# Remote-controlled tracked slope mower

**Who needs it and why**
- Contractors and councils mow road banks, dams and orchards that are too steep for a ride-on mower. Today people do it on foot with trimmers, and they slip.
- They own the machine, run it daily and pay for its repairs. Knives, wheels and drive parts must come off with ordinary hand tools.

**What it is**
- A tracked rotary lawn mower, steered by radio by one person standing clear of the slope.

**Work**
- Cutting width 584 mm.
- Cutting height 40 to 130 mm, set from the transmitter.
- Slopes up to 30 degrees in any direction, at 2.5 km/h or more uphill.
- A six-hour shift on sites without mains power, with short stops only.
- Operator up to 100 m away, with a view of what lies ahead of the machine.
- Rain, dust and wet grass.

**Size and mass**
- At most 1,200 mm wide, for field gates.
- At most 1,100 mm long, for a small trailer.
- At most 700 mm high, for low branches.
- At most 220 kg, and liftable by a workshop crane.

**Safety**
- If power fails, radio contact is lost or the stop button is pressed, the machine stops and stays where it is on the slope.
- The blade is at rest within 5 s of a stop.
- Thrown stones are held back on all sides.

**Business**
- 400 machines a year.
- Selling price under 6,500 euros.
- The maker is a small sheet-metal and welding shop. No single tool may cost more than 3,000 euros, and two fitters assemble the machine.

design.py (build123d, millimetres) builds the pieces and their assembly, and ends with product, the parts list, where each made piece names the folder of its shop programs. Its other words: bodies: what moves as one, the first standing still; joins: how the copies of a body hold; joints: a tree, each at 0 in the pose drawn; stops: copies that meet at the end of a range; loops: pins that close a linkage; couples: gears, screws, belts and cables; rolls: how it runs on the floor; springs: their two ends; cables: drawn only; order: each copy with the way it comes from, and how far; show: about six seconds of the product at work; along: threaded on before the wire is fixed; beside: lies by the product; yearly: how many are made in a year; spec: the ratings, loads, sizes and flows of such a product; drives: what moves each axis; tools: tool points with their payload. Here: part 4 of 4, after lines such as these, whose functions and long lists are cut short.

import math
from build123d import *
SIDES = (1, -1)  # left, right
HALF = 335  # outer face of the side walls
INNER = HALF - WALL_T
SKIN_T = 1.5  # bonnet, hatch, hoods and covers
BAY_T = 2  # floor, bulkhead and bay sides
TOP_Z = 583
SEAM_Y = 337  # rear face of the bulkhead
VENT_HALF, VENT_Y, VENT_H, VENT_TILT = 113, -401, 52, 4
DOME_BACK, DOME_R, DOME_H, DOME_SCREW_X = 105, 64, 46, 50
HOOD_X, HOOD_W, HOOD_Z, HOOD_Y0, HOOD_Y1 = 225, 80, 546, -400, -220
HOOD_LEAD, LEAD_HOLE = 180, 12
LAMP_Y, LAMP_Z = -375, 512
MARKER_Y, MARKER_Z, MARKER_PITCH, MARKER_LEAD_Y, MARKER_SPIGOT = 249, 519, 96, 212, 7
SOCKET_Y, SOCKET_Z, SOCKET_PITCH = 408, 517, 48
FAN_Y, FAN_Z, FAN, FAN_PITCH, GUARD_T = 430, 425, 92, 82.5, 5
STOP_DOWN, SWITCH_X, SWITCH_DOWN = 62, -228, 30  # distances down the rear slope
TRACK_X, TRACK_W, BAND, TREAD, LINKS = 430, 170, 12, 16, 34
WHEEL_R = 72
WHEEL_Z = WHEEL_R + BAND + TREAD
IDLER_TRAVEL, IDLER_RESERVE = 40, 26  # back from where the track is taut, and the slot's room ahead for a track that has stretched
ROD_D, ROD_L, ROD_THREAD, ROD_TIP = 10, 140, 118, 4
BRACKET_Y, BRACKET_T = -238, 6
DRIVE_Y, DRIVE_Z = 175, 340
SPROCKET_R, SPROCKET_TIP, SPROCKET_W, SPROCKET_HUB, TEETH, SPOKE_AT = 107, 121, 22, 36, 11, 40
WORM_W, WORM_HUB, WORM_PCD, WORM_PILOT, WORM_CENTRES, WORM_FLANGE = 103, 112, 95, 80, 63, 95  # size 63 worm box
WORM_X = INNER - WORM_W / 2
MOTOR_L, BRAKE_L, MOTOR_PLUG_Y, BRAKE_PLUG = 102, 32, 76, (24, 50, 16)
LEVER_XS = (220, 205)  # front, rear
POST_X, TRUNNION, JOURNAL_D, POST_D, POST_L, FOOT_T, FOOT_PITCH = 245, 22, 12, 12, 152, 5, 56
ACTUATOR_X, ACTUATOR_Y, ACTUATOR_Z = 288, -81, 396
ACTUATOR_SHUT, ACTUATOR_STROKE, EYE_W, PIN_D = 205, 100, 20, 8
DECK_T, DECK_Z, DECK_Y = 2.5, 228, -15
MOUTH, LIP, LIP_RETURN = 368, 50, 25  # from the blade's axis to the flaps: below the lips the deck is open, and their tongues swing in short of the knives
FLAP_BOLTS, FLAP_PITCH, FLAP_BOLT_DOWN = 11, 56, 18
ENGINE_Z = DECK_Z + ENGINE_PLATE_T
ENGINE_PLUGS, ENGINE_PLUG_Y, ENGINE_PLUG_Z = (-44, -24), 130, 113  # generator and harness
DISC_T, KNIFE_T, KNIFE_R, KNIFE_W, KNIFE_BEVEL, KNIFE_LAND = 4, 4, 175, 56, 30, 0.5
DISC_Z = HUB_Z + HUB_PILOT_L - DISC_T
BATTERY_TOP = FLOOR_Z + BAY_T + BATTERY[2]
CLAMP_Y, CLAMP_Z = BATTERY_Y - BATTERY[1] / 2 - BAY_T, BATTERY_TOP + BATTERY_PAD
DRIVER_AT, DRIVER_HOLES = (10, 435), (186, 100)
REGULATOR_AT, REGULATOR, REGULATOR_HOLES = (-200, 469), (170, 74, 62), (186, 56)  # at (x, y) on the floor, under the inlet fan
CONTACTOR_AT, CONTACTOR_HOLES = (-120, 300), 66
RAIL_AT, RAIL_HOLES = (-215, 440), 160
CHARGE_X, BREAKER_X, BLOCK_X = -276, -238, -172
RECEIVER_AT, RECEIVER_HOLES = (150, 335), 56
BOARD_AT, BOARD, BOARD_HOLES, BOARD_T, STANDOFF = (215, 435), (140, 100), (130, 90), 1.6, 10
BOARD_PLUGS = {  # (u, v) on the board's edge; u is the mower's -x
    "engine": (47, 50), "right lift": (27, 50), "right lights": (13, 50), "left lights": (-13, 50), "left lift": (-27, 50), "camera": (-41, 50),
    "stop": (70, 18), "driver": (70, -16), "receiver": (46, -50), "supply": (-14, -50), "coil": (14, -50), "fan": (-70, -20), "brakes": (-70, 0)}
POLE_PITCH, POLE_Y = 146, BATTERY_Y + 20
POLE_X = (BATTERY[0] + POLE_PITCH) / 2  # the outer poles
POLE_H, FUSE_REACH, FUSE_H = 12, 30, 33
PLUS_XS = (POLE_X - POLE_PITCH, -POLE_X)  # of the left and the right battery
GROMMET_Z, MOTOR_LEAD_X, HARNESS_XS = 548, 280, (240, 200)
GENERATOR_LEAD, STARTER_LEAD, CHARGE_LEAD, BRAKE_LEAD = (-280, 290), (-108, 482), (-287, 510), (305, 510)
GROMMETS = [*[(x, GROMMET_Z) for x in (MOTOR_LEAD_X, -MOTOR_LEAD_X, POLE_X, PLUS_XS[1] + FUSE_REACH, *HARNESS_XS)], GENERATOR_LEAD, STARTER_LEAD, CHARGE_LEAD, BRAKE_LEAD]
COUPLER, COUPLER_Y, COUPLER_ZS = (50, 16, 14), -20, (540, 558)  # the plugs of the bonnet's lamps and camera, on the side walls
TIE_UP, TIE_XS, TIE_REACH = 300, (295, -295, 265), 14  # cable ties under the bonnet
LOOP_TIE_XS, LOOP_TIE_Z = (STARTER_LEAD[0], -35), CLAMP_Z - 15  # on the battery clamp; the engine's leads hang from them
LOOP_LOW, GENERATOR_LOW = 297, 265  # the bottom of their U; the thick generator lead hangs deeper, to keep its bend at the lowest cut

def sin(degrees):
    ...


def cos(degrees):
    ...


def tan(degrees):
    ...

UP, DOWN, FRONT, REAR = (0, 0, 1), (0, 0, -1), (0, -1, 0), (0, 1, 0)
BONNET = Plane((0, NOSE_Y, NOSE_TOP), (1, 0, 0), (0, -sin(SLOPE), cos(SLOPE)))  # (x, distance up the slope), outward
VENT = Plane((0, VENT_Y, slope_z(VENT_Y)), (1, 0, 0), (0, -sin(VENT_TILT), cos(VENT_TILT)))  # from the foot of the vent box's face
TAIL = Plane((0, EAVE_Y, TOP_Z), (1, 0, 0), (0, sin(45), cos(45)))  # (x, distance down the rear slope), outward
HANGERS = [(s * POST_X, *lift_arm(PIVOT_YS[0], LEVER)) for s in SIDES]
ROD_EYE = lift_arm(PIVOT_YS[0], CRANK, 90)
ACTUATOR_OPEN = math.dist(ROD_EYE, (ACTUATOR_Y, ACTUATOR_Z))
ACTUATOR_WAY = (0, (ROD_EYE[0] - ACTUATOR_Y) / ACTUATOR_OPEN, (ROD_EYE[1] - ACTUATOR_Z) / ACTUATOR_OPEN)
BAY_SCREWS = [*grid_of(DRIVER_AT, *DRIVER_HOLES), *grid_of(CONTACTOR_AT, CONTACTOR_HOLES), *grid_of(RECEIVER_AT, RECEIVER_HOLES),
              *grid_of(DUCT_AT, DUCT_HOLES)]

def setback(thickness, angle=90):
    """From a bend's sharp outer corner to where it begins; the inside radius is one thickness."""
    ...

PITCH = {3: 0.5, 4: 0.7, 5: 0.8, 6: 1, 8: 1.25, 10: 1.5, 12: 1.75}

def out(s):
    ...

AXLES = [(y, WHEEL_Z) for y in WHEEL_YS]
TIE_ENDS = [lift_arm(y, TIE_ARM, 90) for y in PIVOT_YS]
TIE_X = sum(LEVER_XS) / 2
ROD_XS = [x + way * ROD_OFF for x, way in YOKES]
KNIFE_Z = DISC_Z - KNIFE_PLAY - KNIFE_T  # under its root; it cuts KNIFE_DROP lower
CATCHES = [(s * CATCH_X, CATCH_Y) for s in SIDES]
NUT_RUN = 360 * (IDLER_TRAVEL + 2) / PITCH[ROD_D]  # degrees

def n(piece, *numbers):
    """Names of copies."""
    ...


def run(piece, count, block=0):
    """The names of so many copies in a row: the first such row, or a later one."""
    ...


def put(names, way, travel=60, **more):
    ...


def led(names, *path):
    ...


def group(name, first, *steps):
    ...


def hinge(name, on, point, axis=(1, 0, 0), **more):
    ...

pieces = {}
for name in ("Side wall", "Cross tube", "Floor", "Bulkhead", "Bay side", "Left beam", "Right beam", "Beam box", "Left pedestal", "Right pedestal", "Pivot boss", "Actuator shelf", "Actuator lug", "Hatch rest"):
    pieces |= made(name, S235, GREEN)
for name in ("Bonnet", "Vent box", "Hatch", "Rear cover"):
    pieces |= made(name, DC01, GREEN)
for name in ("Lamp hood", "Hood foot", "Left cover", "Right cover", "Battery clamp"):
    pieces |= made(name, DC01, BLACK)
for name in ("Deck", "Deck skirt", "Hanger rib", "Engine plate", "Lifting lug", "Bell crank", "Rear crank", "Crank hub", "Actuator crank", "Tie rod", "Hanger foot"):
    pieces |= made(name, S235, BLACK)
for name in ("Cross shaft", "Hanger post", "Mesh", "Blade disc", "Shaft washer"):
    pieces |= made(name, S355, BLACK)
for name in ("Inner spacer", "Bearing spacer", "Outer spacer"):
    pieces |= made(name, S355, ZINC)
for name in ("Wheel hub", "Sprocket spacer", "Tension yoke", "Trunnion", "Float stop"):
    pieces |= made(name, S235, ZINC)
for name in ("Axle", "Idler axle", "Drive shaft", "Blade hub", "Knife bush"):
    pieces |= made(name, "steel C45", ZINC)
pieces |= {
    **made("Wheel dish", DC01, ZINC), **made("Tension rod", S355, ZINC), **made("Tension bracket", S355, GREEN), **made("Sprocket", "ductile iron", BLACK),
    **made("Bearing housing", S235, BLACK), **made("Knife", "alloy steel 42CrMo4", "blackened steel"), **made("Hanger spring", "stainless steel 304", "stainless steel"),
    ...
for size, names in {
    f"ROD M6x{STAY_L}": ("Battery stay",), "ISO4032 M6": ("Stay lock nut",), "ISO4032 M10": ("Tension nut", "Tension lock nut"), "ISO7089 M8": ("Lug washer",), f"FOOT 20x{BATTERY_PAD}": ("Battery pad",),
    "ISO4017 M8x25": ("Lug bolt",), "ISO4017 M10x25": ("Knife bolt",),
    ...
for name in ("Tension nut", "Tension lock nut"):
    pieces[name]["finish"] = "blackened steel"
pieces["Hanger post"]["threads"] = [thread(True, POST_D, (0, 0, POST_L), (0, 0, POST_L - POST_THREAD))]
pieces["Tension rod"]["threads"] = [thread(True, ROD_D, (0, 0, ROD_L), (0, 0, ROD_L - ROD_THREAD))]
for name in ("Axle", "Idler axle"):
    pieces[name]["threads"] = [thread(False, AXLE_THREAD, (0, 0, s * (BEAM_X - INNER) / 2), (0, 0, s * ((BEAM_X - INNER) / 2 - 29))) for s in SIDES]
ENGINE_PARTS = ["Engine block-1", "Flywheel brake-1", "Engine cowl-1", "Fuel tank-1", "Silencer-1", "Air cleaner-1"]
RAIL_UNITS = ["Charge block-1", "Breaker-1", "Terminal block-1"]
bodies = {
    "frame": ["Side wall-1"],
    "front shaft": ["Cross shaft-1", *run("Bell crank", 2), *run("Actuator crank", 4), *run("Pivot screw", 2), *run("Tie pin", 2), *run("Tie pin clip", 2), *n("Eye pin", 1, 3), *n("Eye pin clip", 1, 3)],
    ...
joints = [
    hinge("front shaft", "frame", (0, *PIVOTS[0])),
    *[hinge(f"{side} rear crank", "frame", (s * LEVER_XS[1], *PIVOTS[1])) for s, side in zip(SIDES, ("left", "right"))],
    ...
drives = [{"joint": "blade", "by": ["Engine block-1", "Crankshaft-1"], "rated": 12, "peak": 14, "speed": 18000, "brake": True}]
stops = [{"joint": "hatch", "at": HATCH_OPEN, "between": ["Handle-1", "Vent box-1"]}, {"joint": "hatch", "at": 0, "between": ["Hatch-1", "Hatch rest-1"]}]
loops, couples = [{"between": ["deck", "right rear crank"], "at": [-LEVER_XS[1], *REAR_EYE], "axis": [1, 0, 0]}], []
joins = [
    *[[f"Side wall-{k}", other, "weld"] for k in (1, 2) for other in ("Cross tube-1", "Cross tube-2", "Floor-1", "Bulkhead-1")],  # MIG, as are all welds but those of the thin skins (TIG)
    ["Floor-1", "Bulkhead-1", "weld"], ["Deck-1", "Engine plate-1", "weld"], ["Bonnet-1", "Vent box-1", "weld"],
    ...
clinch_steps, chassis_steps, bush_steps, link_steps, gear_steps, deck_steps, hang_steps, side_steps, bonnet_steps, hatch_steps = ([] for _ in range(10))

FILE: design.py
for i, (s, side) in enumerate(zip(SIDES, ("left", "right"))):
    k, wall, beam, pedestal, outward, inward = i + 1, f"Side wall-{i + 1}", f"{side.title()} beam-1", f"{side.title()} pedestal-1", out(s), out(-s)
    sprocket, idler, case, lift, tie = (f"{side} {name}" for name in ("sprocket", "idler", "actuator", "lift", "tie rod"))
    brackets, lugs, boss, stub, box = run("Tension bracket", 2, i), run("Actuator lug", 2, i), f"Pivot boss-{k}", f"Stub axle-{k}", f"Beam box-{k}"
    joins += [[wall, other, "weld"] for other in (beam, box, pedestal, f"Bay side-{k}", brackets[1], f"Actuator shelf-{k}", f"Hatch rest-{k}", boss, stub)]
    joins += [[beam, other, "weld"] for other in (box, pedestal, brackets[0])]
    joins += [[stub, pedestal, "weld"], [pedestal, "Floor-1", "weld"], [f"Bay side-{k}", "Floor-1", "weld"], *[[lug, f"Actuator shelf-{k}", "weld"] for lug in lugs]]
    joins += [[f"Pivot bush-{k}", boss, "press"], [f"Pivot bush-{k + 2}", f"Hanger boss-{k}", "press"], *[[c, f"Crank hub-{k}", "press"] for c in n("Crank bush", k, k + 2)], [f"Crank circlip-{k}", stub, "snap"]]
    joins += [[f"Shaft bearing outer ring-{k}", f"Bearing housing-{k}", "press"], [f"Lamp hood-{k}", f"Hood foot-{k}", "weld"], *[[c, f"Hood foot-{k}", "press"] for c in run("Hood stud", 2, i)]]
    clinched = {wall: [*run("Cover nut", 3, i), *run("Marker nut", 2, i)], f"Bay side-{k}": [*run("Socket nut", 2, i), *run("Rear cover nut", 2, i)], pedestal: run("Housing nut", 4, i)}
    joins += [[nut, sheet, "press"] for sheet, nuts in clinched.items() for nut in nuts]
    clinch_steps += [group(f"{sheet} with nuts", sheet, put(nuts, inward, 20)) for sheet, nuts in clinched.items()]
    chassis_steps += [put(f"@Bay side-{k} with nuts", outward), group(f"{side} beam", beam, put(box, DOWN, 130)), put(f"@{side} beam", outward, 200), put(f"@{pedestal} with nuts", outward, 200),
                      put(brackets[0], outward), put(brackets[1], inward), put([boss, f"Hatch rest-{k}"], inward), put(stub, inward, 80),
                      group(f"{side} shelf", f"Actuator shelf-{k}", put(lugs, UP)), put(f"@{side} shelf", inward, 100)]

    # Ground wheels and the idler's slide
    bodies[idler] = [f"Idler axle-{k}", *run("Tension yoke", 2, i), *run("Idler bolt", 2, i), *run("Tension rod", 2, i), *run("Tension lock nut", 2, i), *run("Wheel bearing inner ring", 2, 3 * i),
                     f"Inner spacer-{3 * i + 1}", f"Bearing spacer-{3 * i + 1}", f"Idler spacer-{k}"]
    # The slot also lets the idler go forward by IDLER_RESERVE as the track stretches; the range starts where the new track is taut
    joints.append({"name": idler, "type": "slide", "on": "frame", "moves": idler, "at": [s * TRACK_X, *AXLES[0]], "axis": list(REAR), "range": [0, IDLER_TRAVEL],
                   "after": {nut.lower(): NUT_RUN for nut in run("Tension nut", 2, i)}, "holds_by": [f"Tension nut-{2 * i + 1}", brackets[0]]})
    stops += [{"joint": idler, "at": 0, "between": [f"Tension lock nut-{2 * i + 1}", brackets[0]]}, {"joint": idler, "at": IDLER_TRAVEL, "between": [f"Idler axle-{k}", beam]}]
    for j, place in enumerate(("front", "middle", "rear")):
        w, wheel = 3 * i + j, f"{side} {place} wheel"
        hub, dishes, inner, outer = f"Wheel hub-{w + 1}", run("Wheel dish", 2, w), run("Wheel bearing inner ring", 2, w), run("Wheel bearing outer ring", 2, w)
        bodies[wheel] = [hub, *dishes, *outer]
        joints.append(hinge(wheel, "frame" if j else idler, (s * TRACK_X, *AXLES[j])))
        couples.append({"follows": wheel, "drive": sprocket, "between": [dishes[0], f"Sprocket-{k}"], "belt": f"Track-{k}", "ratio": SPROCKET_R / WHEEL_R})
        joins += [*[[dish, hub, "weld"] for dish in dishes], *[[c, hub, "press"] for c in outer]]
        # The wheel goes in with a drift through its bearings and spacers, which the axle pushes out
        gear_steps += [group(wheel, hub, put(dishes[0], out(1), 80), put(dishes[1], out(-1), 80), put([inner[0], outer[0]], inward), put(f"Bearing spacer-{w + 1}", outward, 140), put([inner[1], outer[1]], outward),
                             put(f"Inner spacer-{w + 1}", inward), put(f"Outer spacer-{2 * i + j}" if j else f"Idler spacer-{k}", outward)),
                       put(f"@{wheel}", DOWN, 200), put(f"Axle-{2 * i + j}" if j else f"Idler axle-{k}", outward, 200)]
    gear_steps += [put(run("Outer axle bolt", 2, i), outward), put(run("Inner axle bolt", 2, i), inward)]
    for j, way in enumerate((outward, inward)):
        t = 2 * i + j + 1
        nut = f"Tension nut-{t}"
        gear_steps += [group(f"tensioner {t}", f"Tension yoke-{t}", put(f"Tension rod-{t}", REAR), put(nut, REAR, 80)), put(f"@tensioner {t}", FRONT, 260), put(f"Idler bolt-{t}", way), put(f"Tension lock nut-{t}", REAR, 60)]
        bodies[nut.lower()] = [nut]
        joints.append(hinge(nut.lower(), idler, (ROD_XS[t - 1], BRACKET_Y, WHEEL_Z), FRONT, type="screw", pitch=PITCH[ROD_D], range=[0, NUT_RUN]))

    # Track drive
    bodies[sprocket] = [*run("Drive key", 2, i), *[f"{name}-{k}" for name in ("Sprocket", "Drive shaft", "Worm output", "Shaft circlip", "Shaft bearing inner ring", "Sprocket spacer", "Shaft washer", "Sprocket screw")]]
    joints.append(hinge(sprocket, "frame", (s * TRACK_X, DRIVE_Y, DRIVE_Z)))
    # 2.55 N m x 40 x 0.7 at 39 A, and 70 A at the peak. Rated for a slope of 35 degrees; the controller takes 2 s to full speed or to rest.
    drives.append({"joint": sprocket, "by": [f"Worm box-{k}", f"Worm output-{k}"], "rated": 71, "peak": 128, "speed": 450, "brake": True})
    gear_steps += [led([f"Worm box-{k}", f"Track motor-{k}", f"Motor brake-{k}", f"Worm output-{k}"], (-10 * s, 0, 0), (0, 0, 350)), put(run("Gearbox screw", 4, i), outward, 100),
                   group(f"{side} drive shaft", f"Drive shaft-{k}", put(run("Drive key", 2, i)[0], UP, 30)), put(f"@{side} drive shaft", outward, 310), put(f"Shaft circlip-{k}", inward, 20),
                   group(f"{side} housing", f"Bearing housing-{k}", put([f"Shaft bearing inner ring-{k}", f"Shaft bearing outer ring-{k}"], outward)), put(f"@{side} housing", outward, 140),
                   put(run("Housing screw", 4, i), outward), put(f"Sprocket spacer-{k}", outward), put(run("Drive key", 2, i)[1], UP, 30),
                   # The endless track is worked over the beam and the bare shaft with the idler run back. Its top run is lifted while the sprocket slides in under it
                   {"put": [f"Track-{k}"], "in_place": "wound"}, put(f"Sprocket-{k}", outward, 120, aside={f"Track-{k}": [0, 0, 35]}), put(f"Shaft washer-{k}", outward), put(f"Sprocket screw-{k}", outward)]
    joins.append([f"Shaft circlip-{k}", f"Drive shaft-{k}", "snap"])

    # Lift
    swivel = f"{side} front trunnion"  # it also slides on its post, as the deck's nose rides up against the spring; only its swivel is a joint
    bodies |= {swivel: [f"Trunnion-{k}", f"Trunnion clip-{k}"], case: [f"Actuator case-{k}"], lift: [f"Actuator rod-{k}"], tie: [f"Tie rod-{k}"]}
    joints += [hinge(swivel, "deck", HANGERS[i], UP), hinge(case, "frame", (s * ACTUATOR_X, ACTUATOR_Y, ACTUATOR_Z)), hinge(tie, "front shaft", (s * TIE_X, *TIE_ENDS[0])),
               {"name": lift, "type": "slide", "on": case, "moves": lift, "at": [s * ACTUATOR_X, *ROD_EYE], "axis": list(ACTUATOR_WAY),
                "range": [ACTUATOR_SHUT - ACTUATOR_OPEN, ACTUATOR_SHUT + ACTUATOR_STROKE - ACTUATOR_OPEN]}]
    loops += [{"between": [swivel, "front shaft"], "at": [s * LEVER_XS[0], *HANGERS[i][1:]], "axis": [1, 0, 0]},
              {"between": [lift, "front shaft"], "at": [s * ACTUATOR_X, *ROD_EYE], "axis": [1, 0, 0]}, {"between": [tie, f"{side} rear crank"], "at": [s * TIE_X, *TIE_ENDS[1]], "axis": [1, 0, 0]}]
    drives.append({"joint": lift, "by": [f"Actuator case-{k}", f"Actuator rod-{k}"], "rated": 1500, "peak": 1500, "speed": 6, "brake": True})  # its self-locking screw is the brake
    bush_steps += [put(f"Pivot bush-{k}", inward),
                   group(f"{side} rear crank", f"Crank hub-{k}", put(f"Rear crank-{k}", inward), put(f"Crank bush-{k}", inward), put(f"Crank bush-{k + 2}", outward)),
                   put(f"@{side} rear crank", inward), put(f"Crank circlip-{k}", inward, 20)]
    link_steps += [put(f"Pivot screw-{k}", outward, 220), put(f"Tie rod-{k}", UP, 200), put(n("Tie pin", k, k + 2), outward, 25), put(n("Tie pin clip", k, k + 2), UP, 30),
                   put([f"Actuator case-{k}", f"Actuator rod-{k}"], UP, 220), put(run("Eye pin", 2, i), inward, 42), put(run("Eye pin clip", 2, i), UP, 30),
                   put(f"Trunnion-{k}", outward, 18), put(f"Trunnion clip-{k}", UP, 20)]
    deck_steps += [group(f"{side} rib", f"Hanger rib-{k}", put(f"Hanger boss-{k}", outward)), put(f"@{side} rib", UP), put(f"Deck skirt-{k}", DOWN, 120)]
    hang_steps += [put(f"Hanger pin-{k}", inward, 45), put(f"Hanger pin clip-{k}", UP, 20)]

    # Knife, catch and what is screwed to this side
    bodies |= {f"{side} knife": [f"Knife-{k}"], f"{side} catch": [f"Catch spindle-{k}", f"Catch lever-{k}", f"Catch cam-{k}"]}
    joints += [hinge(f"{side} knife", "blade", (s * KNIFE_R, DECK_Y, KNIFE_Z), UP), hinge(f"{side} catch", "hatch", (*CATCHES[i], TOP_Z), (0, 0, s), range=[0, 90], holds_by=[f"Catch plate-{k}", f"Catch spindle-{k}"])]
    side_steps += [put(f"Fan-{k}", REAR, 140), put(f"Fan guard-{k}", UP, 180), put(run("Fan screw", 4, i), outward, 45), put(run("Fan nut", 4, i), inward, 20),
                   put("Antenna-1" if i else "Charging socket-1", outward), put(run("Socket screw", 2, i), outward), put(f"Marker lamp-{k}", outward), put(run("Marker screw", 2, i), outward),
                   put(f"Lifting lug-{k}", outward), put(run("Lug bolt", 2, i), inward, 30), put(run("Lug washer", 2, i), outward), put(run("Lug nut", 2, i), outward),
                   put(f"{side.title()} cover-1", outward), put(run("Cover screw", 3, i), outward)]
    bonnet_steps += [group(f"{side} hood", f"Hood foot-{k}", put(run("Hood stud", 2, i), BONNET.z_dir, 20), put(f"Lamp hood-{k}", UP, 100),
                           put([f"Lamp body-{k}", f"Lamp reflector-{k}", f"Lamp lens-{k}"], FRONT, 80), put(run("Lamp face screw", 4, i), FRONT),
                           put(run("Lamp screw", 2, i)[0], out(1)), put(run("Lamp screw", 2, i)[1], out(-1))),
                     put(f"@{side} hood", BONNET.z_dir), put(run("Hood nut", 2, i), -BONNET.z_dir, 30)]
    hatch_steps += [put([f"Catch plate-{k}", f"Catch spindle-{k}", f"Catch lever-{k}"], UP), put(f"Catch nut-{k}", DOWN, 30), put(f"Catch cam-{k}", DOWN, 30), put([f"Fixed leaf-{k}", f"Moving leaf-{k}"], UP)]

order = [
    *clinch_steps, {"put": ["@Side wall-2 with nuts"]},
    group("floor", "Floor-1", put(run("Stay nut", 2), UP, 20), put(run("Regulator nut", 4), DOWN, 20)), put([*run("Cross tube", 2), "@floor"], out(1), 100), put("@Side wall-1 with nuts", out(1), 100),
    group("bulkhead", "Bulkhead-1", put([*run("Standoff", 6), *run("Bay nut", len(BAY_SCREWS) + 2)], FRONT, 20)), put("@bulkhead", UP, 350), *chassis_steps, *bush_steps,
    group("front shaft", "Cross shaft-1", *[put(c, out(s), 130) for s, names in zip(SIDES, (("Bell crank-1", *n("Actuator crank", 2, 1)), ("Bell crank-2", *n("Actuator crank", 3, 4)))) for c in names]),
    put("@front shaft", UP, 320), *link_steps, *gear_steps,
    group("deck", "Deck-1", put("Engine plate-1", UP), *deck_steps, put("Pivot bush-3", out(1)), put("Pivot bush-4", out(-1)),
          *[step for k in (1, 2) for step in (group(f"hanger {k}", f"Hanger foot-{k}", put(f"Hanger post-{k}", UP)), put(f"@hanger {k}", UP))],
          put(run("Foot bolt", 4), UP), put(run("Foot nut", 4), DOWN), put(run("Float stop", 2), UP, 170), put(run("Hanger spring", 2), UP, 170),
          *[step for k, way, back in ((0, FRONT, REAR), (1, REAR, FRONT)) for step in (put(f"Flap-{k + 1}", way), put(run("Flap bolt", FLAP_BOLTS, k), way), put(run("Flap nut", FLAP_BOLTS, k), back, 30))]),
    put("@deck", DOWN, 420), *hang_steps, put(run("Levelling nut", 2), UP, 40),
    put([*ENGINE_PARTS, "Crankshaft-1"], UP, 450), put(run("Engine bolt", 3), DOWN), put("Blade key-1", out(1), 30),
    group("cutter", "Blade hub-1", put("Blade disc-1", DOWN), put(run("Disc bolt", 4), DOWN), put(run("Knife", 2), DOWN), put(run("Knife bush", 2), DOWN), put(run("Knife bolt", 2), DOWN), put(run("Knife nut", 2), UP)),
    put("@cutter", DOWN, 220), put("Shaft washer-3", DOWN), put("Blade bolt-1", DOWN, 80),
    put(run("Battery pad", 4), FRONT, 20),
    *[step for k in (1, 2) for step in (group(f"battery {k}", f"Battery-{k}", put(f"Terminal fuse-{k}", UP), put(f"Pole screw-{k}", UP)), led(f"@battery {k}", (0, 0, 30), (0, -20, 0), (0, 0, 310)))],
    put(run("Battery stay", 2), UP, 350), put(run("Stay lock nut", 2), UP, 200),
    group("battery clamp", "Battery clamp-1", put(run("Battery pad", 4, 1), DOWN, 40), put(run("Loop tie", 2), FRONT, 30)), put("@battery clamp", UP, 200), put(run("Clamp nut", 2), UP, 30),
    put([*run("Harness tie", 2), *run("Brake lead tie", 2)], FRONT), put(n("Coupler", 1, 3), out(-1)), put("Coupler-2", out(1)), put("Bay seal-1", UP),
    put(run("Grommet", len(GROMMETS)), REAR), put(["Motor driver-1", "Contactor-1", "Receiver-1", "Wire duct-1", "Rail-1", "Control board-1"], REAR, 200),
    put([*run("Bay screw", len(BAY_SCREWS) + 2), *run("Board screw", 6)], REAR, 200), put("Regulator-1", REAR, 100), put(run("Regulator screw", 4), UP, 40),
    *side_steps, put(RAIL_UNITS, REAR, 200),
    group("rear cover", "Rear cover-1", put(["Stop button body-1", "Stop button head-1"], TAIL.z_dir), put("Stop button nut-1", -TAIL.z_dir), put("Stop button contacts-1", -TAIL.z_dir),
          put(["Main switch-1", "Main switch knob-1"], TAIL.z_dir), put("Main switch nut-1", -TAIL.z_dir)),
    put("@rear cover", TAIL.z_dir, 300), put(run("Rear cover screw", 2), out(1)), put(run("Rear cover screw", 2, 1), out(-1)),
    group("bonnet", "Bonnet-1", put(run("Bonnet nut", 5), out(-1), 20), put(run("Bonnet nut", 5, 1), out(1), 20), put(run("Hinge nut", 4), -BONNET.z_dir, 30),
          group("vent box", "Vent box-1", put(run("Camera nut", 2), -VENT.z_dir, 20)), put("@vent box", UP), put(run("Lamp grommet", 2), BONNET.z_dir), put(run("Bonnet tie", 3), -BONNET.z_dir),
          put(["Camera-1", "Camera window-1"], VENT.z_dir), put(run("Camera screw", 2), VENT.z_dir), *bonnet_steps,
          group("hatch", "Hatch-1", put(run("Mesh stud", 6), UP), put(run("Hinge nut", 4, 1), DOWN), put("Mesh-1", DOWN), put(run("Mesh nut", 6), DOWN), put(run("Handle foot", 2), UP), put("Handle-1", UP),
                put(run("Handle screw", 2), DOWN)),
          put("@hatch", UP), *hatch_steps, put(run("Hinge screw", 4), BONNET.z_dir), put(run("Hinge screw", 4, 1), UP)),
    led("@bonnet", (0, -14, 0), (0, 0, 330)), put(run("Bonnet screw", 5), out(1)), put(run("Bonnet screw", 5, 1), out(-1)),
    put(["Transmitter case-1", "Transmitter panel-1", "Transmitter stop-1", "Transmitter start key-1", "Transmitter halt key-1"], UP),
    put(["Video receiver-1", "Video screen-1"], (-sin(30), cos(30), 0)),
]

# Cables

def cable(d, colour, *corners, then=None):
    """A cable through those corners, each rounded to a little over three diameters. then: (body, corners) for an end that a moving link carries."""
    points, last_body = [Vector(p) for p in (*corners, *(then[1] if then else ()))], then[0] if then else "frame"
    ways = [(b - a).normalized() for a, b in zip(points, points[1:])]
    through = [("frame", points[0], ways[0])]
    for k, (before, after) in enumerate(zip(ways, ways[1:]), 1):
        reach, body = max(3.4 * d * tan(before.get_angle(after) / 2), 2), "frame" if k < len(corners) else last_body
        through += [(body, points[k] - before * reach, before), (body, points[k] + after * reach, after)]
    through.append((last_body, points[-1], ways[-1]))
    return {"d": d, "finish": f"{colour} rubber", "through": [[body, [round(v, 2) for v in point], [round(v, 3) for v in way]] for body, point, way in through]}


def plug(name, along=0):
    """Where a lead enters a plug of the control board."""
    u, v = BOARD_PLUGS[name]
    inward = (math.copysign(2, u), 0) if abs(u) == BOARD[0] / 2 else (along, math.copysign(2, v))
    return BOARD_AT[0] - u + inward[0], PLUG_Y, BOARD_AT[1] + v - inward[1]


def harness(name, along, grommet, dx, dz, behind):
    """The corners from a plug on the board's upper edge up to a place in a grommet."""
    x, y, z = plug(name, along)
    return (x, y, z), (x, y, z + 8), (x, y + behind, z + 26), (HARNESS_XS[grommet] + dx, y + behind, GROMMET_Z + dz)


def up_the_slope(x, distance, out):
    return tuple(BONNET.from_local_coords((x, distance, out)))


def bonnet_lead(corners, x, z, tie_x, *beyond):
    """Two cables: from the board to a coupler on the wall, and on from there through a tie under the bonnet."""
    ends, under = [(x, COUPLER_Y + way * COUPLER[0] / 2, z) for way in SIDES], 2 - SKIN_T - TIE_REACH
    return [cable(4, "black", *corners, (x, 55, z), ends[0]),
            cable(4, "black", ends[1], (x, ends[1][1] - 14, z), *[up_the_slope(tie_x, TIE_UP + way * 30, under) for way in SIDES], *beyond)]


def side_leads(s):
    """Actuator, headlamp and marker lamp of one side. The right-hand leads cross in front of the bulkhead; all then pass inside the motor."""
    side, grommet, leads = ("left", 0, []) if s > 0 else ("right", 1, [])
    for name, along, dx, dz, behind, lane in (("lift", 0, 3.3, -3, 5, 212), ("lights", -2.5 * s, -2.5 * s, 4.5, 12, 220), ("lights", 2.5 * s, 2.5 * s, 4.5, 12, 226)):
        x, z = HARNESS_XS[grommet] + dx, GROMMET_Z + dz
        way = [(x, 322, z), (lane, 275, z)] if s > 0 else [(x, lane + 78, z), (-lane, lane + 78, z)]
        leads.append([*harness(f"{side} {name}", along, grommet, dx, dz, behind), *way, (s * lane, 400 - lane, z)])
    gland = ACTUATOR_Z + 38
    return [cable(6, "black", *leads[0], (s * 314, 40, 520), (s * 322, 20, 470), then=(f"{side} actuator", [(s * ACTUATOR_X, ACTUATOR_Y + 35, gland), (s * ACTUATOR_X, ACTUATOR_Y - 3, gland)])),
            *bonnet_lead(leads[1], s * COUPLER_X, COUPLER_ZS[0], s * TIE_XS[0], up_the_slope(s * HOOD_X, HOOD_LEAD, -32), up_the_slope(s * HOOD_X, HOOD_LEAD, 24), (s * HOOD_X, LAMP_Y + 26, LAMP_Z + 6)),
            cable(3, "black", *leads[2], (s * 290, 170, MARKER_Z), (s * 319, 180, MARKER_Z), (s * 319, MARKER_LEAD_Y, MARKER_Z), (s * (INNER - 1), MARKER_LEAD_Y, MARKER_Z))]


def motor_lead(s):
    x, y = DRIVER_AT[0] + s * 50, SEAM_Y + 25
    return cable(12, "black", (x, y, DRIVER_AT[1] + 74), (x, y, 562), (s * 150, 383, 562), (s * MOTOR_LEAD_X, 383, GROMMET_Z), (s * MOTOR_LEAD_X, MOTOR_Y + MOTOR_PLUG_Y, GROMMET_Z))


def brake_lead(s):
    """From the board through its grommet; the right one then runs along the bulkhead."""
    (x, y, z), (lane, high), end_x = plug("brakes"), (BRAKE_LEAD[0] + 3 * s, BRAKE_LEAD[1]), s * WORM_X + BRAKE_PLUG[0]
    top = DRIVE_Z + WORM_FLANGE + MOTOR_L + BRAKE_PLUG[2]
    way = [(lane, 312, high)] if s > 0 else [(lane, 323, high), (end_x, 323, high)]
    return cable(4, "black", (x, y, z - 2.5 * s), (lane, y, z - 2.5 * s), (lane, y, high), *way, (end_x, 312, top), (end_x, MOTOR_Y + BRAKE_PLUG[1], top))


def engine_lead(d, colour, corners, x, *end, low=LOOP_LOW):
    """Hangs from a tie on the battery clamp in a U, which leaves slack for the whole lift and touches nothing, and ends on the engine."""
    return cable(d, colour, *corners, (x, LOOP_Y, LOOP_TIE_Z - 25), then=("deck", [(x, LOOP_Y - 14, low), (x, DECK_Y + ENGINE_PLUG_Y, low), *end]))


def starter_lead(s, colour, *corners):
    x, z = STARTER_LEAD[0] + 4.3 * s, ENGINE_Z + 120
    return engine_lead(8, colour, [*corners, (x, corners[-1][1], STARTER_LEAD[1]), (x, LOOP_Y, STARTER_LEAD[1])], x, (x, DECK_Y + ENGINE_PLUG_Y, z), (x, DECK_Y + 89 + 1.5 * s, z))


MOTOR_Y, LOOP_Y, REGULATOR_Y = DRIVE_Y + WORM_CENTRES, CLAMP_Y - 15, REGULATOR_AT[1] - REGULATOR[1] / 2
ENGINE_ENDS = [(x, DECK_Y + ENGINE_PLUG_Y, ENGINE_Z + ENGINE_PLUG_Z) for x in ENGINE_PLUGS]
PLUG_Y, POLE_TOP, FAN_X = SEAM_Y + STANDOFF - BAY_T + BOARD_T + 5, BATTERY_TOP + POLE_H, HALF - 15
COUPLER_X, FUSE_XS, FUSE_TOP = INNER - COUPLER[2] / 2, [x + FUSE_REACH for x in PLUS_XS], POLE_TOP + FUSE_H
SWITCH_TAILS = [[tuple(TAIL.from_local_coords((SWITCH_X + 9 * s, SWITCH_DOWN + down, -42))) for down in (4, 70)] for s in SIDES]  # from each stud, along the cover
STOP_TAIL = [tuple(TAIL.from_local_coords((5, STOP_DOWN + down, -40))) for down in (19, 50)]
BREAKER_TOP, BREAKER_FOOT, BLOCK_TOP, BLOCK_FOOT = RAIL_AT[1] + 40, RAIL_AT[1] - 40, RAIL_AT[1] + 26, RAIL_AT[1] - 26
DRIVER_FOOT, STUD_Y, STUD_Z = DRIVER_AT[1] - 74, SEAM_Y + 61, CONTACTOR_AT[1] + 8

# Rails
#   24 V, 85 A for good and 140 A at the peak: two batteries in series, each with a 150 A fuse on its plus, 16 mm2, through the main switch and the two-pole 100 A breaker.
#     Every load lies behind both. The generator (28 V, 70 A; 3 x 8 mm2) with its regulator (10 mm2, 80 A fuse) and the charging socket (15 A fuse) lie ahead of them,
#     on the charge block: the switch stops a running mower, the generator never loses its battery, and the mower charges while it is off.
#   24 V drive: breaker, contactor, motor driver. Each track motor has one cable of 3 x 6 mm2 (39 A, 70 A at the peak) and five Hall cores.
#   24 V starter, 40 A while cranking: from behind the contactor and back to the breaker, 16 mm2. A relay feeds its solenoid, which is dead at rest.
#   24 V auxiliary, 15 A: fused block to the control board, and 1 A to the right fan. The board has a fuse for each branch: both actuators (3 A each) 7 A, lamps and markers (1.5 A) 3 A,
#     contactor's coil and both motor brakes (0.6 A each, a cable of two cores) 3 A, starter's solenoid and flywheel brake (1.8 A) 3 A, camera and left fan 1 A, logic 1 A.
#     The right fan blows in over the regulator, the left one out beside the board.
#   5 V, 0.2 A: the board's regulator, for its controller and the receiver, whose channels come in on one cable; two servo pulses go on to the driver.
# The stop button's two NC contacts work without software. One drops the contactor and lets the motor brakes close; the other earths the ignition and lets the flywheel brake close.
cables = [
    cable(8, "red", *[(x, POLE_Y - 3, z) for x, z in ((FUSE_XS[0], FUSE_TOP), (FUSE_XS[0], FUSE_TOP + 32), (-PLUS_XS[0], FUSE_TOP + 32), (-PLUS_XS[0], POLE_TOP))]),  # battery link
    # The three leads to the rear cover hang in loops, so that it lifts off and can be laid aside
    cable(8, "red", (FUSE_XS[1], POLE_Y - 3, FUSE_TOP), (FUSE_XS[1], POLE_Y - 3, GROMMET_Z), (FUSE_XS[1], 412, GROMMET_Z), (FUSE_XS[1], 470, 390), (SWITCH_X + 9, 470, 390), *reversed(SWITCH_TAILS[0])),  # plus to the main switch
    cable(8, "red", *SWITCH_TAILS[1], (-250, 495, 375), (-280, 436, 375), (-280, 430, 520), (BREAKER_X - 9, 372, 520), (BREAKER_X - 9, 372, BREAKER_TOP)),  # on to the breaker
    cable(5, "black", *STOP_TAIL, (35, 470, 380), (122, 440, 380), (122, 430, plug("stop")[2] + 45), (122, PLUG_Y, plug("stop")[2] + 45), (122, PLUG_Y, plug("stop")[2]), plug("stop")),  # stop button, four cores
    cable(8, "black", (POLE_X, POLE_Y - 3, POLE_TOP), (POLE_X, POLE_Y - 3, GROMMET_Z), (POLE_X, 352, GROMMET_Z), (POLE_X, 392, 522), (-90, 392, 516), (BREAKER_X + 9, 372, 512), (BREAKER_X + 9, 372, BREAKER_TOP)),  # minus
    cable(8, "red", (BREAKER_X - 9, 372, BREAKER_FOOT), (BREAKER_X - 9, 372, 385), (BREAKER_X - 9, STUD_Y, STUD_Z), (CONTACTOR_AT[0] - 17, STUD_Y, STUD_Z)),  # breaker to contactor
    cable(8, "red", (CONTACTOR_AT[0] + 17, STUD_Y, STUD_Z), (-80, STUD_Y, STUD_Z), (-25, 362, STUD_Z), (-25, 362, DRIVER_FOOT)),  # contactor to driver
    cable(8, "black", (BREAKER_X + 9, 372, BREAKER_FOOT), (BREAKER_X + 9, 378, 338), (-55, 362, 332), (-55, 362, DRIVER_FOOT)),  # breaker to driver
    *[cable(6, colour, (BREAKER_X + pole, 354, BREAKER_FOOT), (BREAKER_X + pole, 354, z), (BLOCK_X + way, 354, z), (BLOCK_X + way, 354, BLOCK_FOOT))
      for colour, pole, z, way in (("red", -9, 362, -5.5), ("black", 8, 378, -16.5))],  # breaker to fused block
    cable(6, "red", (FUSE_XS[1] - 11, POLE_Y, FUSE_TOP - 8), (CHARGE_LEAD[0], 304, FUSE_TOP - 8), (CHARGE_LEAD[0], 304, CHARGE_LEAD[1]), (CHARGE_LEAD[0], 366, CHARGE_LEAD[1]),
          (CHARGE_LEAD[0], 366, BREAKER_TOP)),  # battery's plus to the charge block
    cable(6, "black", *[(x, 356, z) for x, z in ((BREAKER_X + 11, BREAKER_TOP), (BREAKER_X + 11, 504), (CHARGE_X + 8, 504), (CHARGE_X + 8, BREAKER_TOP))]),  # and its minus
    *[cable(6, colour, (x, REGULATOR_Y, 314), (x, 366, 314), (x, 366, BREAKER_FOOT)) for colour, x in (("red", CHARGE_X - 5), ("black", CHARGE_X + 8))],  # regulator to charge block
    *[lead(s) for s in SIDES for lead in (motor_lead, brake_lead)],
    engine_lead(12, "black", [(GENERATOR_LEAD[0], REGULATOR_Y, GENERATOR_LEAD[1]), (GENERATOR_LEAD[0], 294, GENERATOR_LEAD[1]), (-209, 296, 370), (-209, 290, 470), (ENGINE_PLUGS[0], LOOP_Y, 470)],
                ENGINE_PLUGS[0], ENGINE_ENDS[0], low=GENERATOR_LOW),  # generator, three phases
    engine_lead(6, "black", [*harness("engine", 0, 1, -3.3, -3, 5), (HARNESS_XS[1] - 3.3, 322, GROMMET_Z - 3), (180, 290, 520), (ENGINE_PLUGS[1], LOOP_Y, 470)],
                ENGINE_PLUGS[1], ENGINE_ENDS[1]),  # ignition, starter's solenoid, flywheel brake, oil switch
    starter_lead(1, "red", (CONTACTOR_AT[0] + 13, STUD_Y, STUD_Z + 4)),
    starter_lead(-1, "black", (BREAKER_X + 9, 382, BREAKER_FOOT), (BREAKER_X + 9, 384, 364), (STARTER_LEAD[0] - 4.3, 384, 364)),
    *[lead for s in SIDES for lead in side_leads(s)],
    *bonnet_lead([*harness("camera", 0, 0, -3.8, -3, -5), (HARNESS_XS[0] - 3.8, 324, GROMMET_Z - 3), (205, 278, GROMMET_Z - 3), (205, 190, COUPLER_ZS[1])], COUPLER_X, COUPLER_ZS[1], TIE_XS[2],
                 up_the_slope(110, 200, -22), *[tuple(VENT.from_local_coords((0, DOME_BACK, z))) for z in (0, VENT_H - 6)]),  # camera
    cable(5, "black", (BLOCK_X + 27.5, 350, BLOCK_FOOT), (BLOCK_X + 27.5, 350, 350), (-74, 348, 350), (-74, 348, 280), (plug("supply")[0], PLUG_Y, 280), plug("supply")),  # the board's supply
    cable(4, "black", (CONTACTOR_AT[0] + 24, 362, 290), (plug("coil")[0], 362, 290), plug("coil")),  # contactor's coil
    cable(4, "black", (70, 362, DRIVER_FOOT), (70, 362, 345), (122, 362, 345), (122, PLUG_Y, plug("driver")[2]), plug("driver")),  # servo pulses
    cable(4, "black", (RECEIVER_AT[0] + 12, 346, RECEIVER_AT[1] + 14), plug("receiver")),
    cable(3, "black", (24 - HALF, SOCKET_Y, SOCKET_Z), (-298, SOCKET_Y, SOCKET_Z), (-298, 424, 266), (105, 424, 266), (105, 390, 320), (105, 347, 330), (RECEIVER_AT[0] - 21, 347, 330)),  # antenna
    cable(6, "black", (HALF - 24, SOCKET_Y, SOCKET_Z), (288, SOCKET_Y, SOCKET_Z), (288, 414, 267), (-225, 414, 267), (-230, 416, 345), (CHARGE_X, 412, 360), (CHARGE_X, 379, 372),
          (CHARGE_X, 379, BREAKER_FOOT)),  # charging socket
    cable(3, "black", (FAN_X, FAN_Y - FAN / 2, plug("fan")[2]), (FAN_X, PLUG_Y, plug("fan")[2]), plug("fan")),
    cable(3, "black", (-FAN_X, FAN_Y - FAN / 2, 440), (-FAN_X, 345, 440), (-FAN_X, 345, 490), (BLOCK_X - 27.5, 345, 490), (BLOCK_X - 27.5, 345, BLOCK_TOP)),
]

product = {
    "name": "Radio-controlled tracked slope mower, 584 mm cut",
    "yearly": 400,
    "pieces": pieces, "bodies": bodies, "joins": joins, "joints": joints, "stops": stops, "loops": loops, "couples": couples, "drives": drives, "cables": cables, "order": order,
    "rolls": {"along": list(FRONT), "wheels": [["left middle wheel", "Wheel dish-3"], ["right middle wheel", "Wheel dish-9"]], "driven_by": "left middle wheel"},
    "springs": [{"copy": f"Hanger spring-{k + 1}", "from": ["deck", [x, y, DECK_Z + FOOT_T]], "to": [f"{side} front trunnion", [x, y, z - TRUNNION / 2]]}
                for k, (side, (x, y, z)) in enumerate(zip(("left", "right"), HANGERS))],
    "tools": [{"on": "Blade disc-1", "at": [0, DECK_Y, DISC_Z], "payload_kg": 0}],
    "beside": ["Transmitter case-1", "Transmitter panel-1", "Transmitter stop-1", "Transmitter start key-1", "Transmitter halt key-1", "Video receiver-1", "Video screen-1"],
    "show": [{"light": True, "seconds": 0.3}, {"move": {"left lift": -60, "blade": 1080}, "seconds": 1.5},
             {"move": {"left sprocket": 360, "right sprocket": 360, "blade": 3600}, "seconds": 2.5, "steady": True},
             {"move": {"left lift": 0, "blade": 4680}, "seconds": 1.5}],
    "spec": {"grams": 170000, "volts": 24, "watts": 2000,
             "loads": [{"joint": "left sprocket", "newton_metres": 128},  # the drive's peak
                       {"on": "Idler axle-1", "newtons": 3100, "way": list(REAR)},  # both runs of the track at that peak
                       {"on": "Deck-1", "newtons": 1260, "way": list(REAR), "at": [0, DECK_Y - MOUTH, DECK_Z - LIP + setback(DECK_T)]},  # the lip's edge against a stump, until the tracks slip
                       {"on": "Lifting lug-1", "newtons": 950, "way": list(UP)}]},  # half the mower
}
